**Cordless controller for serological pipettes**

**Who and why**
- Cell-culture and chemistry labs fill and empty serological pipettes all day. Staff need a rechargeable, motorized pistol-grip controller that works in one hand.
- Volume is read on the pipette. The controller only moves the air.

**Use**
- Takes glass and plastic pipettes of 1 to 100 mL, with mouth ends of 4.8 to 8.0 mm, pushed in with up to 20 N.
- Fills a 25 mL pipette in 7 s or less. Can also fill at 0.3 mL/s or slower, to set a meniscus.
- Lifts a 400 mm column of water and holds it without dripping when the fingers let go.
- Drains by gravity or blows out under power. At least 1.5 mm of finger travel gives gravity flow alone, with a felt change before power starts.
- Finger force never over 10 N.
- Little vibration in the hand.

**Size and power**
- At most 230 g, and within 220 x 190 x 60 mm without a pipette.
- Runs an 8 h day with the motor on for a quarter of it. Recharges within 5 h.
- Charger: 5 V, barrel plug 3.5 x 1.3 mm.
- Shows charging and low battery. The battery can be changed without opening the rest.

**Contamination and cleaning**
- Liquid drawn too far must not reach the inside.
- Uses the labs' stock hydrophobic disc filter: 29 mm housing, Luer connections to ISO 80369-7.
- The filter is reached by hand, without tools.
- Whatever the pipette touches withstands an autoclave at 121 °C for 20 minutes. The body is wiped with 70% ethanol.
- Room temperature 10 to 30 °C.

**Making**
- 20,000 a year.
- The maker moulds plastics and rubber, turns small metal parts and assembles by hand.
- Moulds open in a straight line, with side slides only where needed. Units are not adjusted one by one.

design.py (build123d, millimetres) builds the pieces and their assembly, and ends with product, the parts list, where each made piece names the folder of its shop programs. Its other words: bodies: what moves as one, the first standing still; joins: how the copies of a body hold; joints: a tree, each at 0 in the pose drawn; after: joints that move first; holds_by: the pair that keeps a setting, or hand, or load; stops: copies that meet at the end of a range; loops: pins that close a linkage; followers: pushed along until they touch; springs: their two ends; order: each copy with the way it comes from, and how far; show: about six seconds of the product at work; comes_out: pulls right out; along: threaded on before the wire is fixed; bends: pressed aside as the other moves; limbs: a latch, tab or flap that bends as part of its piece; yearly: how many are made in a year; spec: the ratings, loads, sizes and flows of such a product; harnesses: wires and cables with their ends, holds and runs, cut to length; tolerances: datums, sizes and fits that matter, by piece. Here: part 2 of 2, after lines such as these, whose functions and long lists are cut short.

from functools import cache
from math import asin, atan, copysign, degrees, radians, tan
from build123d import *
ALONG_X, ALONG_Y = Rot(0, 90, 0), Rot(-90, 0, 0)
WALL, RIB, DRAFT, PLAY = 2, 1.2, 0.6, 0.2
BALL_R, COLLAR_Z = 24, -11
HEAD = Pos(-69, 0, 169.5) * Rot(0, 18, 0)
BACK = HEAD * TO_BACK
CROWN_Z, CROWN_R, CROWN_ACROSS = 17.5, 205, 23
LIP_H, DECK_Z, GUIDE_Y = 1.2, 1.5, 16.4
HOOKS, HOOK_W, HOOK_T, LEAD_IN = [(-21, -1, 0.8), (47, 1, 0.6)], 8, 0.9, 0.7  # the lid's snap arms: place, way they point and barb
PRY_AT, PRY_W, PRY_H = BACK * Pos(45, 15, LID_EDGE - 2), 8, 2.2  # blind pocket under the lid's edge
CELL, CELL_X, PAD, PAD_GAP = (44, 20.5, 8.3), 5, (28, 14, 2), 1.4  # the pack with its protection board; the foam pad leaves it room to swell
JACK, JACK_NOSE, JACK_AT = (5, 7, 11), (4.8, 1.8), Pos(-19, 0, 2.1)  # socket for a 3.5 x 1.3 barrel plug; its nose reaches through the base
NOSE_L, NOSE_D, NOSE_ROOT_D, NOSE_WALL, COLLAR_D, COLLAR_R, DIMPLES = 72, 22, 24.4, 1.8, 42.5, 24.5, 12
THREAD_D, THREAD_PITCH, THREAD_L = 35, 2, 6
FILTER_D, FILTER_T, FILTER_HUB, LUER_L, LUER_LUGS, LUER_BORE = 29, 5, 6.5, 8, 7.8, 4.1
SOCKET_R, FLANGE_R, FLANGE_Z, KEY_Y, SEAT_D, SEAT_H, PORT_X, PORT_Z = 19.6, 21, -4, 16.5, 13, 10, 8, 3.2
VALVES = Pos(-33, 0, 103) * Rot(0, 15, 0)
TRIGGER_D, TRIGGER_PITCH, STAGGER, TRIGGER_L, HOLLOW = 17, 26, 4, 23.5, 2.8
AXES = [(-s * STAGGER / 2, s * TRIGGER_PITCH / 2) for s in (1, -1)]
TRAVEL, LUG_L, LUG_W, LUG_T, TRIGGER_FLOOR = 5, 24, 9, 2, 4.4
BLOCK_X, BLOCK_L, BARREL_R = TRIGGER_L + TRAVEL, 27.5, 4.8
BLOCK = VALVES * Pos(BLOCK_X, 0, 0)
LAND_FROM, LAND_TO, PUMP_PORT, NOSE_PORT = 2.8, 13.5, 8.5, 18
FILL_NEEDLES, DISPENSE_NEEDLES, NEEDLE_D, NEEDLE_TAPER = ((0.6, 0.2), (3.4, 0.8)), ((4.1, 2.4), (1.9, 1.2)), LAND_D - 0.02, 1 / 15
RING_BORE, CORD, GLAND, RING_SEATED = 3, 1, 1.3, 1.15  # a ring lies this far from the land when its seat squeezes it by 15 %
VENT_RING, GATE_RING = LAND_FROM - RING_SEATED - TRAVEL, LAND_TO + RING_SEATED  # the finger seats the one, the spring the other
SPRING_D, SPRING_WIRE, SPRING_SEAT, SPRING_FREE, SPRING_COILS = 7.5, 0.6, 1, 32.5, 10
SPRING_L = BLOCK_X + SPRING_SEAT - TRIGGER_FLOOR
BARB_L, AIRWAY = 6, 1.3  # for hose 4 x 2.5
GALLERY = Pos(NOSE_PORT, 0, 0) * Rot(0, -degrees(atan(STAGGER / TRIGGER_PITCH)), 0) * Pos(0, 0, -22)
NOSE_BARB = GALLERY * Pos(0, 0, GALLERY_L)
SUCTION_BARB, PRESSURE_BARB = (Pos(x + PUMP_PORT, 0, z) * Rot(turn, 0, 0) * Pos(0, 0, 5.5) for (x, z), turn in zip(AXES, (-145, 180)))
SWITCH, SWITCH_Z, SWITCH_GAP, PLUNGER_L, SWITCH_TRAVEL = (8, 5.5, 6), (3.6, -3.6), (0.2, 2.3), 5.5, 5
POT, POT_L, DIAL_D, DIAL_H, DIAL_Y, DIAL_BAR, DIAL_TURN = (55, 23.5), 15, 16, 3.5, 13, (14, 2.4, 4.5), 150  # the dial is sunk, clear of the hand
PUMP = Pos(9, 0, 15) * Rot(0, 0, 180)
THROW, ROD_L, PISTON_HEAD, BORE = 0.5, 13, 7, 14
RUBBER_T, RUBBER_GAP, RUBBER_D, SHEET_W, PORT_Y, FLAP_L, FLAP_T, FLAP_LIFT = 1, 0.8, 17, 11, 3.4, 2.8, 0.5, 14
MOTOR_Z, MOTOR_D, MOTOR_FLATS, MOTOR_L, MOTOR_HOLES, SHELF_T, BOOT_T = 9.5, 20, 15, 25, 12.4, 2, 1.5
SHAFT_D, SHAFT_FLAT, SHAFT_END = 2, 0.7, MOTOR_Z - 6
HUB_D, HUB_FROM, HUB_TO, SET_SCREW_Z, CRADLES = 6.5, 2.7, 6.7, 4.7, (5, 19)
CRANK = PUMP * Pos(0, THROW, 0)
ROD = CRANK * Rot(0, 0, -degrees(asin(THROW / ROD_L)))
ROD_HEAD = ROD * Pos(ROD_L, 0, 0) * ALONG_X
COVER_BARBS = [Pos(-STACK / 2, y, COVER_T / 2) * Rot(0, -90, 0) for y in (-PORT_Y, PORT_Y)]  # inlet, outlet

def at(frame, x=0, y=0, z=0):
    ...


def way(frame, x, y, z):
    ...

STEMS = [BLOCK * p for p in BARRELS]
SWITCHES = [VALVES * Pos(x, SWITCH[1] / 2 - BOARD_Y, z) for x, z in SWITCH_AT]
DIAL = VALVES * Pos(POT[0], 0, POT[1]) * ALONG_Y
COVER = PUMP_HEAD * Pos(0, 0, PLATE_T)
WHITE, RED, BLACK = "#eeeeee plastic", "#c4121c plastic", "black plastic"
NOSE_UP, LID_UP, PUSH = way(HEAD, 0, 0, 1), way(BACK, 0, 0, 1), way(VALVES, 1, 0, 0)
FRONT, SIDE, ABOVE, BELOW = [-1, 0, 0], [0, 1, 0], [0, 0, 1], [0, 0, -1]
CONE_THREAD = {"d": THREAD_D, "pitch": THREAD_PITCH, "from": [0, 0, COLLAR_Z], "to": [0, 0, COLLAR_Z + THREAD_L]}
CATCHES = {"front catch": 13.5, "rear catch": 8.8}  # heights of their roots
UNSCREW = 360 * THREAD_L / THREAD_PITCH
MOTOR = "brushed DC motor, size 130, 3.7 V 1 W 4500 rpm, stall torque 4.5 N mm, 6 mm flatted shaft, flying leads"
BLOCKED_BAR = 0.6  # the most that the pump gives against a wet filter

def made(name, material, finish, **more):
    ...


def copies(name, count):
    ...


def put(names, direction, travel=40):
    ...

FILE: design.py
def valve(k):
    """Stem, vent ring and gate ring."""
    return [("Fill stem-1", "Dispense stem-1")[k - 1], *copies("Valve O-ring", 2 * k)[-2:]]


def hose(name, start, end, length, *points):
    ends = {key: {"on": copy, "by": "fitting", "at": at(spigot, z=1), "out": way(spigot, 0, 0, 1)} for key, (copy, spigot) in zip("ab", (start, end))}
    return {"name": name, "after": "Head socket-1", "ends": ends, "runs": [["a", length, *points, "b"]],
            "cables": [{"kind": "silicone hose 4x2.5", "d": 4, "from": "a", "to": "b"}]}


def lead(name, after, socket, unit, nets, size, *run, **holds):
    return {"name": name, "after": after, "ends": {"plug": {"board": "Board-1", "ref": socket}, "unit": unit}, "holds": holds, "runs": [["plug", *run, "unit"]],
            "wires": [[net, f"plug.{pin}", f"unit.{pin}", f"{size} {colour}", 0.3] for pin, net, colour in zip((1, 2, 3), nets, ("red", "black", "white"))]}


def trigger_drag(k):
    return [f"Return spring-{k}", [valve(k)[1], "Valve block-1"], f"Switch-{k}"]


def act(name, joint, start, end, grip, place, by, curve):
    return {"act": name, "joint": joint, "from": start, "to": end, "grip": grip, "at": place, "hold": "Left shell-1", "by": by, "curve": curve, "source": "worked"}


product = {
    "name": "Cordless serological pipette controller",
    "yearly": 20000,
    "pieces": {
        **made("Left shell", "ABS", WHITE), **made("Right shell", "ABS", WHITE), **made("Battery lid", "ABS", WHITE),
        **made("Band", "silicone", "#b0141c rubber"),
        **made("Nose cone", "PP", RED, threads=[{"male": True, **CONE_THREAD}]),
        **made("Head socket", "acetal (POM)", WHITE, threads=[{"male": False, **CONE_THREAD}]),
        **made("Pipette adapter", "silicone", "white rubber"), **made("Filter seat", "silicone", "white rubber"),
        **made("Trigger", "ABS", RED), **made("Valve block", "acetal (POM)", WHITE), **made("Valve cap", "acetal (POM)", WHITE),
        **made("Fill stem", "stainless steel 303", "stainless steel"), **made("Dispense stem", "stainless steel 303", "stainless steel"),
        **made("Return spring", "stainless steel 304", "stainless steel"),
        **made("Pump bracket", "PBT-GF30", BLACK), **made("Chamber plate", "PBT-GF30", BLACK), **made("Port cover", "PBT-GF30", BLACK),
        **made("Eccentric", "brass C360", "brass"), **made("Pump rod", "acetal (POM)", WHITE), **made("Clamp plate", "acetal (POM)", WHITE),
        **made("Diaphragm", "rubber EPDM", "black rubber"), **made("Valve sheet", "silicone", "white rubber"),
        **made("Motor sleeve", "silicone", "grey rubber"),
        **made("Board", "FR4", "green plastic"), **made("Speed dial", "ABS", RED), **made("Light pipe", "PC", "clear"),
        "Filter": {"bought": "hydrophobic PTFE disc filter 25 mm, 0.45 um, Luer", "material": "PP", "finish": WHITE, "grams": 3},
        "Gallery ball": {"bought": "BALL 3", "material": "stainless steel 316"},
        "Valve O-ring": {"bought": "ORING 3x1", "material": "rubber NBR"},  # 70 Shore A, greased
        "Bearing inner ring": {"bought": "BEARING 683"}, "Bearing outer ring": {"bought": "BEARING 683"}, "Set screw": {"bought": "ISO4026 M2x3"},
        "Motor": {"bought": MOTOR, "finish": "zinc steel", "grams": 17,
                  "threads": [{"male": False, "d": 2, "pitch": 0.4, "from": [0, s * MOTOR_HOLES / 2, 0], "to": [0, s * MOTOR_HOLES / 2, 3]} for s in (-1, 1)]},
        "Motor shaft": {"bought": MOTOR, "finish": "steel", "material": "steel C45"},
        "Switch": {"bought": "momentary plunger switch, closes at 0.5 of 5 mm travel, 1.5 N, 0.1 A", "finish": "grey plastic", "grams": 0.6},
        "Switch plunger": {"bought": "momentary plunger switch, closes at 0.5 of 5 mm travel, 1.5 N, 0.1 A", "finish": BLACK, "grams": 0.1},
        "Potentiometer": {"bought": "9 mm potentiometer 50k, 300 deg, 6 mm D shaft, 15 N mm", "finish": "green plastic", "grams": 2},
        "Potentiometer shaft": {"bought": "9 mm potentiometer 50k, 300 deg, 6 mm D shaft, 15 N mm", "finish": BLACK, "grams": 1},
        "Cell": {"bought": "lithium-ion pouch cell 802042, 3.7 V 700 mAh, with protection circuit and 10k thermistor", "finish": "aluminium", "grams": 15},
        "Cell pad": {"bought": "self-adhesive foam pad 28 x 14 x 2", "material": "foam", "finish": "black rubber", "grams": 0.1},
        "Charge socket": {"bought": "DC socket 3.5 x 1.3, 5 V 1 A, solder lugs", "finish": BLACK, "grams": 1},
        "Motor screw": {"bought": "ISO7045 M2x4"},
        "Clamp screw": {"bought": "countersunk screw for plastics 2 x 8", "finish": "stainless steel",
                        "threads": [{"male": True, "d": 2, "pitch": -0.9, "from": [0, 0, -1], "to": [0, 0, -8]}]},
        "Pump screw": {"bought": "TAPPING 2.2x13"}, "Valve screw": {"bought": "TAPPING 2.2x13"},
        "Board screw": {"bought": "TAPPING 2.2x6.5"}, "Shell screw": {"bought": "TAPPING 2.2x9.5"},
    },
    "bodies": {
        "housing": ["Left shell-1"], "upper trigger": ["Trigger-1", *valve(1)], "lower trigger": ["Trigger-2", *valve(2)],
        "upper plunger": ["Switch plunger-1"], "lower plunger": ["Switch plunger-2"], "dial": ["Speed dial-1", "Potentiometer shaft-1"],
        "crank": ["Motor shaft-1", "Eccentric-1", "Set screw-1", "Bearing inner ring-1"], "rod": ["Pump rod-1", "Bearing outer ring-1", "Clamp plate-1", "Clamp screw-1"],
        "nose": ["Nose cone-1", "Pipette adapter-1"], "filter": ["Filter-1"], "lid": ["Battery lid-1"],
    },
    "joins": [
        *([valve(k)[0], f"Trigger-{k}", "press"] for k in (1, 2)), *([f"Valve cap-{k}", "Valve block-1", "weld"] for k in (1, 2)),
        *([part, "Board-1", "solder"] for part in ("Switch-1", "Switch-2", "Potentiometer-1")),
        ["Gallery ball-1", "Valve block-1", "press"], ["Potentiometer shaft-1", "Speed dial-1", "press"],
        ["Eccentric-1", "Bearing inner ring-1", "press"], ["Bearing outer ring-1", "Pump rod-1", "press"],
        ["Light pipe-1", "Right shell-1", "glue"], ["Pipette adapter-1", "Nose cone-1", "press"], ["Filter seat-1", "Head socket-1", "press"],
        *([screw, "Motor-1", "glue"] for screw in copies("Motor screw", 2)), ["Set screw-1", "Eccentric-1", "glue"],  # thread locker
        ["Motor-1", "Motor sleeve-1", "press"], ["Cell pad-1", "Cell-1", "glue"], ["Band-1", "Left shell-1", "snap"], ["Band-1", "Right shell-1", "snap"],
        ["Cell-1", "Left shell-1", "rests"], ["Cell-1", "Right shell-1", "rests"],  # between ribs, and held down by the lid through its pad
    ],
    "joints": [
        {"name": "fill", "type": "slide", "on": "housing", "moves": "upper trigger", "at": at(STEMS[0]), "axis": PUSH, "range": [0, TRAVEL]},
        {"name": "dispense", "type": "slide", "on": "housing", "moves": "lower trigger", "at": at(STEMS[1]), "axis": PUSH, "range": [0, TRAVEL]},
        *({"name": f"{level} switch", "type": "slide", "on": "housing", "moves": f"{level} plunger", "at": at(p), "axis": PUSH, "range": [0, SWITCH_TRAVEL]}
          for level, p in zip(("upper", "lower"), SWITCHES)),
        {"name": "speed", "type": "hinge", "on": "housing", "moves": "dial", "at": at(DIAL), "axis": SIDE, "range": [-DIAL_TURN, DIAL_TURN], "holds_by": ["Potentiometer-1", "Potentiometer shaft-1"]},
        {"name": "motor", "type": "hinge", "on": "housing", "moves": "crank", "at": at(PUMP), "axis": ABOVE},
        {"name": "crank pin", "type": "hinge", "on": "crank", "moves": "rod", "at": at(CRANK), "axis": ABOVE},
        {"name": "cone", "type": "screw", "on": "housing", "moves": "nose", "at": at(HEAD, z=COLLAR_Z), "axis": -NOSE_UP, "pitch": THREAD_PITCH, "range": [0, UNSCREW], "comes_out": True},
        {"name": "filter", "type": "slide", "on": "housing", "moves": "filter", "at": at(HEAD, z=COLLAR_Z), "axis": -NOSE_UP, "range": [0, LUER_L + 1],
         "after": {"cone": UNSCREW}, "comes_out": True, "holds_by": ["Filter seat-1", "Filter-1"]},
        {"name": "lid", "type": "slide", "on": "housing", "moves": "lid", "at": at(BACK, z=CROWN_Z), "axis": LID_UP, "range": [0, 20], "comes_out": True,
         "holds_by": ["Battery lid-1", "Left shell-1"]},  # each catch hooks under both shells
    ],
    "stops": [{"joint": joint, "at": end, "between": [part, "Valve block-1"]} for k, joint in ((1, "fill"), (2, "dispense")) for end, part in ((0, valve(k)[2]), (TRAVEL, f"Trigger-{k}"))],
    "loops": [{"between": ["housing", "rod"], "type": "slot", "at": at(ROD_HEAD), "axis": ABOVE, "along": FRONT}],  # the diaphragm guides the rod's head
    "followers": [*({"joint": f"{level} switch", "between": [f"Switch plunger-{k}", f"Trigger-{k}"], "toward": -1} for k, level in ((1, "upper"), (2, "lower"))),
                  *({"joint": name, "between": [name, "Left shell-1"], "toward": -1} for name in CATCHES)],
    "bends": [["Diaphragm-1", "Pump rod-1"], ["Diaphragm-1", "Clamp plate-1"]],
    "limbs": [*({"name": name, "of": "Valve sheet-1", "box": [[-FLAP_L, s * PORT_Y - 2, -1], [2, s * PORT_Y + 2, 2]], "at": at(COVER, -FLAP_L, s * PORT_Y, -(RUBBER_GAP + s * FLAP_T) / 2),
               "axis": way(COVER, 0, -s, 0), "range": [0, FLAP_LIFT]} for name, s in (("inlet flap", -1), ("outlet flap", 1))),
              *({"name": name, "of": "Battery lid-1", "box": [[x - 2, -HOOK_W / 2 - PLAY, DECK_Z - 6], [x + 2, HOOK_W / 2 + PLAY, root]], "at": at(BACK, x - out * HOOK_T / 2, 0, root),
                 "axis": [0, out, 0], "range": [0, round(degrees(bite / (root - DECK_Z)), 1)]} for (name, root), (x, out, bite) in zip(CATCHES.items(), HOOKS))],
    "springs": [{"copy": f"Return spring-{k + 1}", "from": ["housing", at(STEMS[k], z=SPRING_SEAT)], "to": [body, at(STEMS[k], z=SPRING_SEAT - SPRING_L)]}
                for k, body in enumerate(("upper trigger", "lower trigger"))],
    "tolerances": {name: {"features": [{"at": [NEEDLE_D / 2, 0, z], "size": "h6"} for z in (VENT_RING + CORD, LAND_TO - CORD)]}  # the needles' play sets the least flow
                   for name in ("Fill stem", "Dispense stem")},
    "harnesses": [
        hose("Nose hose", ("Valve block-1", BLOCK * NOSE_BARB), ("Head socket-1", HEAD * Pos(PORT_X, 0, PORT_Z) * ALONG_X), 104, at(VALVES, 33, 0, 38), at(BACK, -30, 0, -3)),
        hose("Suction hose", ("Valve block-1", BLOCK * SUCTION_BARB), ("Port cover-1", COVER * COVER_BARBS[0]), 82, at(BLOCK, 6.5, 9.5, AXES[1][1]), [-7, 6, 52]),
        hose("Pressure hose", ("Valve block-1", BLOCK * PRESSURE_BARB), ("Port cover-1", COVER * COVER_BARBS[1]), 50, [-6, -2, 52]),
        lead("Charge lead", "Head socket-1", "J1", {"on": "Charge socket-1", "by": "solder", "at": at(JACK_AT, z=JACK[2] + 2.5), "out": ABOVE, "row": SIDE, "pitch": 2.4},
             ("VIN", "GND"), "AWG28", 32, [-17.3, -4, 54], "dab", 30, dab={"by": "glue", "on": "Left shell-1", "at": [-18.3, -5, 42], "along": ABOVE}),
        lead("Motor lead", "Head socket-1", "J2", {"on": "Motor-1", "by": "lead", "at": at(PUMP, 0, -7, MOTOR_Z + MOTOR_L), "out": ABOVE, "row": FRONT, "pitch": 2},
             ("VBAT", "MOTOR"), "AWG28", 22),
        lead("Cell lead", "Cell-1", "J3", {"on": "Cell-1", "by": "lead", "at": at(BACK, CELL_X + CELL[0] / 2, 0, DECK_Z + 5), "out": way(BACK, 1, 0, 0), "row": SIDE, "pitch": 2},
             ("CELL", "GND", "TEMP"), "AWG28", 28, at(BACK, 35, 7, DECK_Z + 5)),
    ],
    "order": [
        {"group": "rod", "steps": [{"put": ["Pump rod-1"]}, put(["Bearing inner ring-1", "Bearing outer ring-1"], BELOW), put("Eccentric-1", ABOVE),
                                   *(put(name, way(ROD, 1, 0, 0)) for name in ("Diaphragm-1", "Clamp plate-1", "Clamp screw-1"))]},
        {"group": "pump", "steps": [
            {"put": ["Pump bracket-1"]}, put(["Motor-1", "Motor shaft-1"], ABOVE), put(copies("Motor screw", 2), BELOW),
            {"put": ["@rod"], "path": [[0, 0, SHAFT_END - HUB_TO - 0.1], [-2, THROW, 0], [-30, 0, 0]]}, put("Set screw-1", way(PUMP, 0, 1, 0)),  # through the bore, then up onto the shaft
            *(put(name, FRONT) for name in ("Chamber plate-1", "Valve sheet-1", "Port cover-1", copies("Pump screw", 4))), put("Motor sleeve-1", ABOVE)]},
        *({"group": f"stem {k}", "steps": [{"put": valve(k)[:1]}, put(valve(k)[2], PUSH)]} for k in (1, 2)),
        {"group": "valves", "steps": [{"put": ["Valve block-1"]}, put("Gallery ball-1", way(BLOCK * GALLERY, 0, 0, -1)), put("@stem 1", PUSH, 50), put("@stem 2", PUSH, 50),
                                      put([valve(k)[1] for k in (1, 2)], -PUSH), put(copies("Return spring", 2), -PUSH), put(copies("Trigger", 2), -PUSH), put(copies("Valve cap", 2), PUSH)]},
        {"group": "board", "steps": [{"put": ["Board-1"]}, *(put([f"Switch-{k}", f"Switch plunger-{k}"], SIDE) for k in (1, 2)), put(["Potentiometer-1", "Potentiometer shaft-1"], SIDE)]},
        {"group": "right shell", "steps": [{"put": ["Right shell-1"]}, put("Light pipe-1", [0, -1, 0])]},
        {"put": ["Left shell-1"]},
        *(put(name, SIDE, 60) for name in ("@board", "Board screw-1", "@valves", copies("Valve screw", 2), "@pump", "Charge socket-1", "Head socket-1", "Speed dial-1",
                                           "@right shell", copies("Shell screw", 4))),
        put("Band-1", NOSE_UP),  # stretched over the head, then its pegs are pressed in sideways
        put("Cell-1", LID_UP), put("Cell pad-1", LID_UP), put("Battery lid-1", LID_UP), put("Filter seat-1", -NOSE_UP), put("Filter-1", -NOSE_UP),
        {"group": "nose", "steps": [{"put": ["Nose cone-1"]}, put("Pipette adapter-1", NOSE_UP, 70)]},
        put("@nose", -NOSE_UP),
    ],
    "show": [{"move": {"speed": 90}, "seconds": 0.6}, {"move": {"fill": TRAVEL}, "seconds": 0.5}, {"move": {"motor": 1440}, "seconds": 1.2, "steady": True},
             {"move": {"fill": 0}, "seconds": 0.5}, {"move": {"dispense": SWITCH_GAP[1]}, "seconds": 0.8}, {"move": {"dispense": TRAVEL}, "seconds": 0.5},
             {"move": {"motor": 2880}, "seconds": 1.2, "steady": True}, {"move": {"dispense": 0}, "seconds": 0.5}],
    "spec": {
        "size": [168, 50, 194], "grams": 200, "volts": 3.7, "watts": 1, "bar": BLOCKED_BAR, "range_c": [10, 30],
        "mates": [["Pipette adapter-1", "nose"], ["Filter-1", "luer male"], ["Filter-1", "luer female"]],
        "wetted": ["Pipette adapter-1", "Nose cone-1"], "meets": ["water", "ethanol", "autoclave"],
        "work": [{"drive": "fill", "by": "finger", "out": "upper switch", "travel": TRAVEL - SWITCH_GAP[0], "newtons": 1.5},
                 {"drive": "dispense", "by": "finger", "out": "lower switch", "travel": TRAVEL - SWITCH_GAP[1], "newtons": 1.5}],
        "loads": [{"on": "Nose cone-1", "newtons": 20, "way": NOSE_UP, "at": at(HEAD, z=-NOSE_L)}],
        "flows": [{"of": "air", "bar": BLOCKED_BAR, "in": at(HEAD, z=3 - NOSE_L), "out": at(HEAD, PORT_X + BARB_L - 1, 0, PORT_Z), "bore": 1},
                  {"of": "air", "bar": BLOCKED_BAR, "in": at(COVER * COVER_BARBS[0], z=BARB_L - 1), "out": at(COVER * COVER_BARBS[1], z=BARB_L - 1),
                   "open": {"inlet flap": FLAP_LIFT, "outlet flap": FLAP_LIFT}, "shut": {"inlet flap": 0, "outlet flap": 0}},
                  *({"of": "air", "bar": BLOCKED_BAR, "in": at(BLOCK * NOSE_BARB, z=BARB_L - 1), "out": at(BLOCK * port, z=BARB_L - 1), "open": {joint: TRAVEL}, "shut": {joint: 0}}
                    for joint, port in (("fill", SUCTION_BARB), ("dispense", PRESSURE_BARB)))],
        "acts": [
            act("set speed", "speed", -DIAL_TURN, DIAL_TURN, "Speed dial-1", at(DIAL, DIAL_BAR[1] / 2, 0, DIAL_Y + DIAL_BAR[2] - 1), ["Potentiometer-1"], [[-DIAL_TURN, 15], [DIAL_TURN, 15]]),
            {"act": "fit pipette", "mate": "serological pipette, tube 8 mm", "at": at(HEAD, z=NOSE_WALL - NOSE_L), "hold": "Nose cone-1", "by": ["Pipette adapter-1"],
             "curve": [[0, 0], [15, 0.5], [21, 10], [23, 18]], "source": "worked"},
            act("fill", "fill", 0, TRAVEL, "Trigger-1", at(STEMS[0], z=HOLLOW - BLOCK_X), trigger_drag(1), [[0, 1], [0.5, 4.3], [4.5, 5.7], [TRAVEL, 8]]),
            act("drain by gravity", "dispense", 0, 2.2, "Trigger-2", at(STEMS[1], z=HOLLOW - BLOCK_X), trigger_drag(2)[:1], [[0, 1], [0.5, 2.8], [2.2, 3.4]]),
            act("blow out", "dispense", 0, TRAVEL, "Trigger-2", at(STEMS[1], z=HOLLOW - BLOCK_X), trigger_drag(2), [[0, 1], [0.5, 2.8], [2.2, 3.4], [2.4, 5], [4.5, 5.7], [TRAVEL, 8]]),
            act("unscrew nose cone", "cone", 0, UNSCREW, "Nose cone-1", at(HEAD, 0, -NOSE_ROOT_D / 2, -26), [["Nose cone-1", "Head socket-1"], ["Pipette adapter-1", "Filter-1"]],
                [[0, 200], [60, 30], [UNSCREW, 15]]),
            act("pull filter", "filter", 0, LUER_L + 1, "Filter-1", at(HEAD, z=COLLAR_Z - FILTER_T - LUER_L / 2), [["Filter-1", "Filter seat-1"]], [[0, 7], [4, 7], [6.5, 0], [LUER_L + 1, 0]]),
            {"act": "plug in charger", "mate": "barrel plug 3.5 x 1.3", "at": at(JACK_AT, z=-JACK_NOSE[1]), "hold": "Left shell-1", "by": ["Charge socket-1"],
             "curve": [[0, 0], [4, 8], [9, 6]], "source": "usual for such sockets"},
            act("prise off battery lid with a pick", "lid", 0, 20, "Battery lid-1", at(PRY_AT, y=1.3), [*CATCHES, ["Battery lid-1", "Left shell-1"], ["Battery lid-1", "Right shell-1"]],
                [[0, 0], [0.5, 22], [0.8, 4], [1.5, 4], [3, 0.1], [20, 0.1]]),
        ],
    },
}
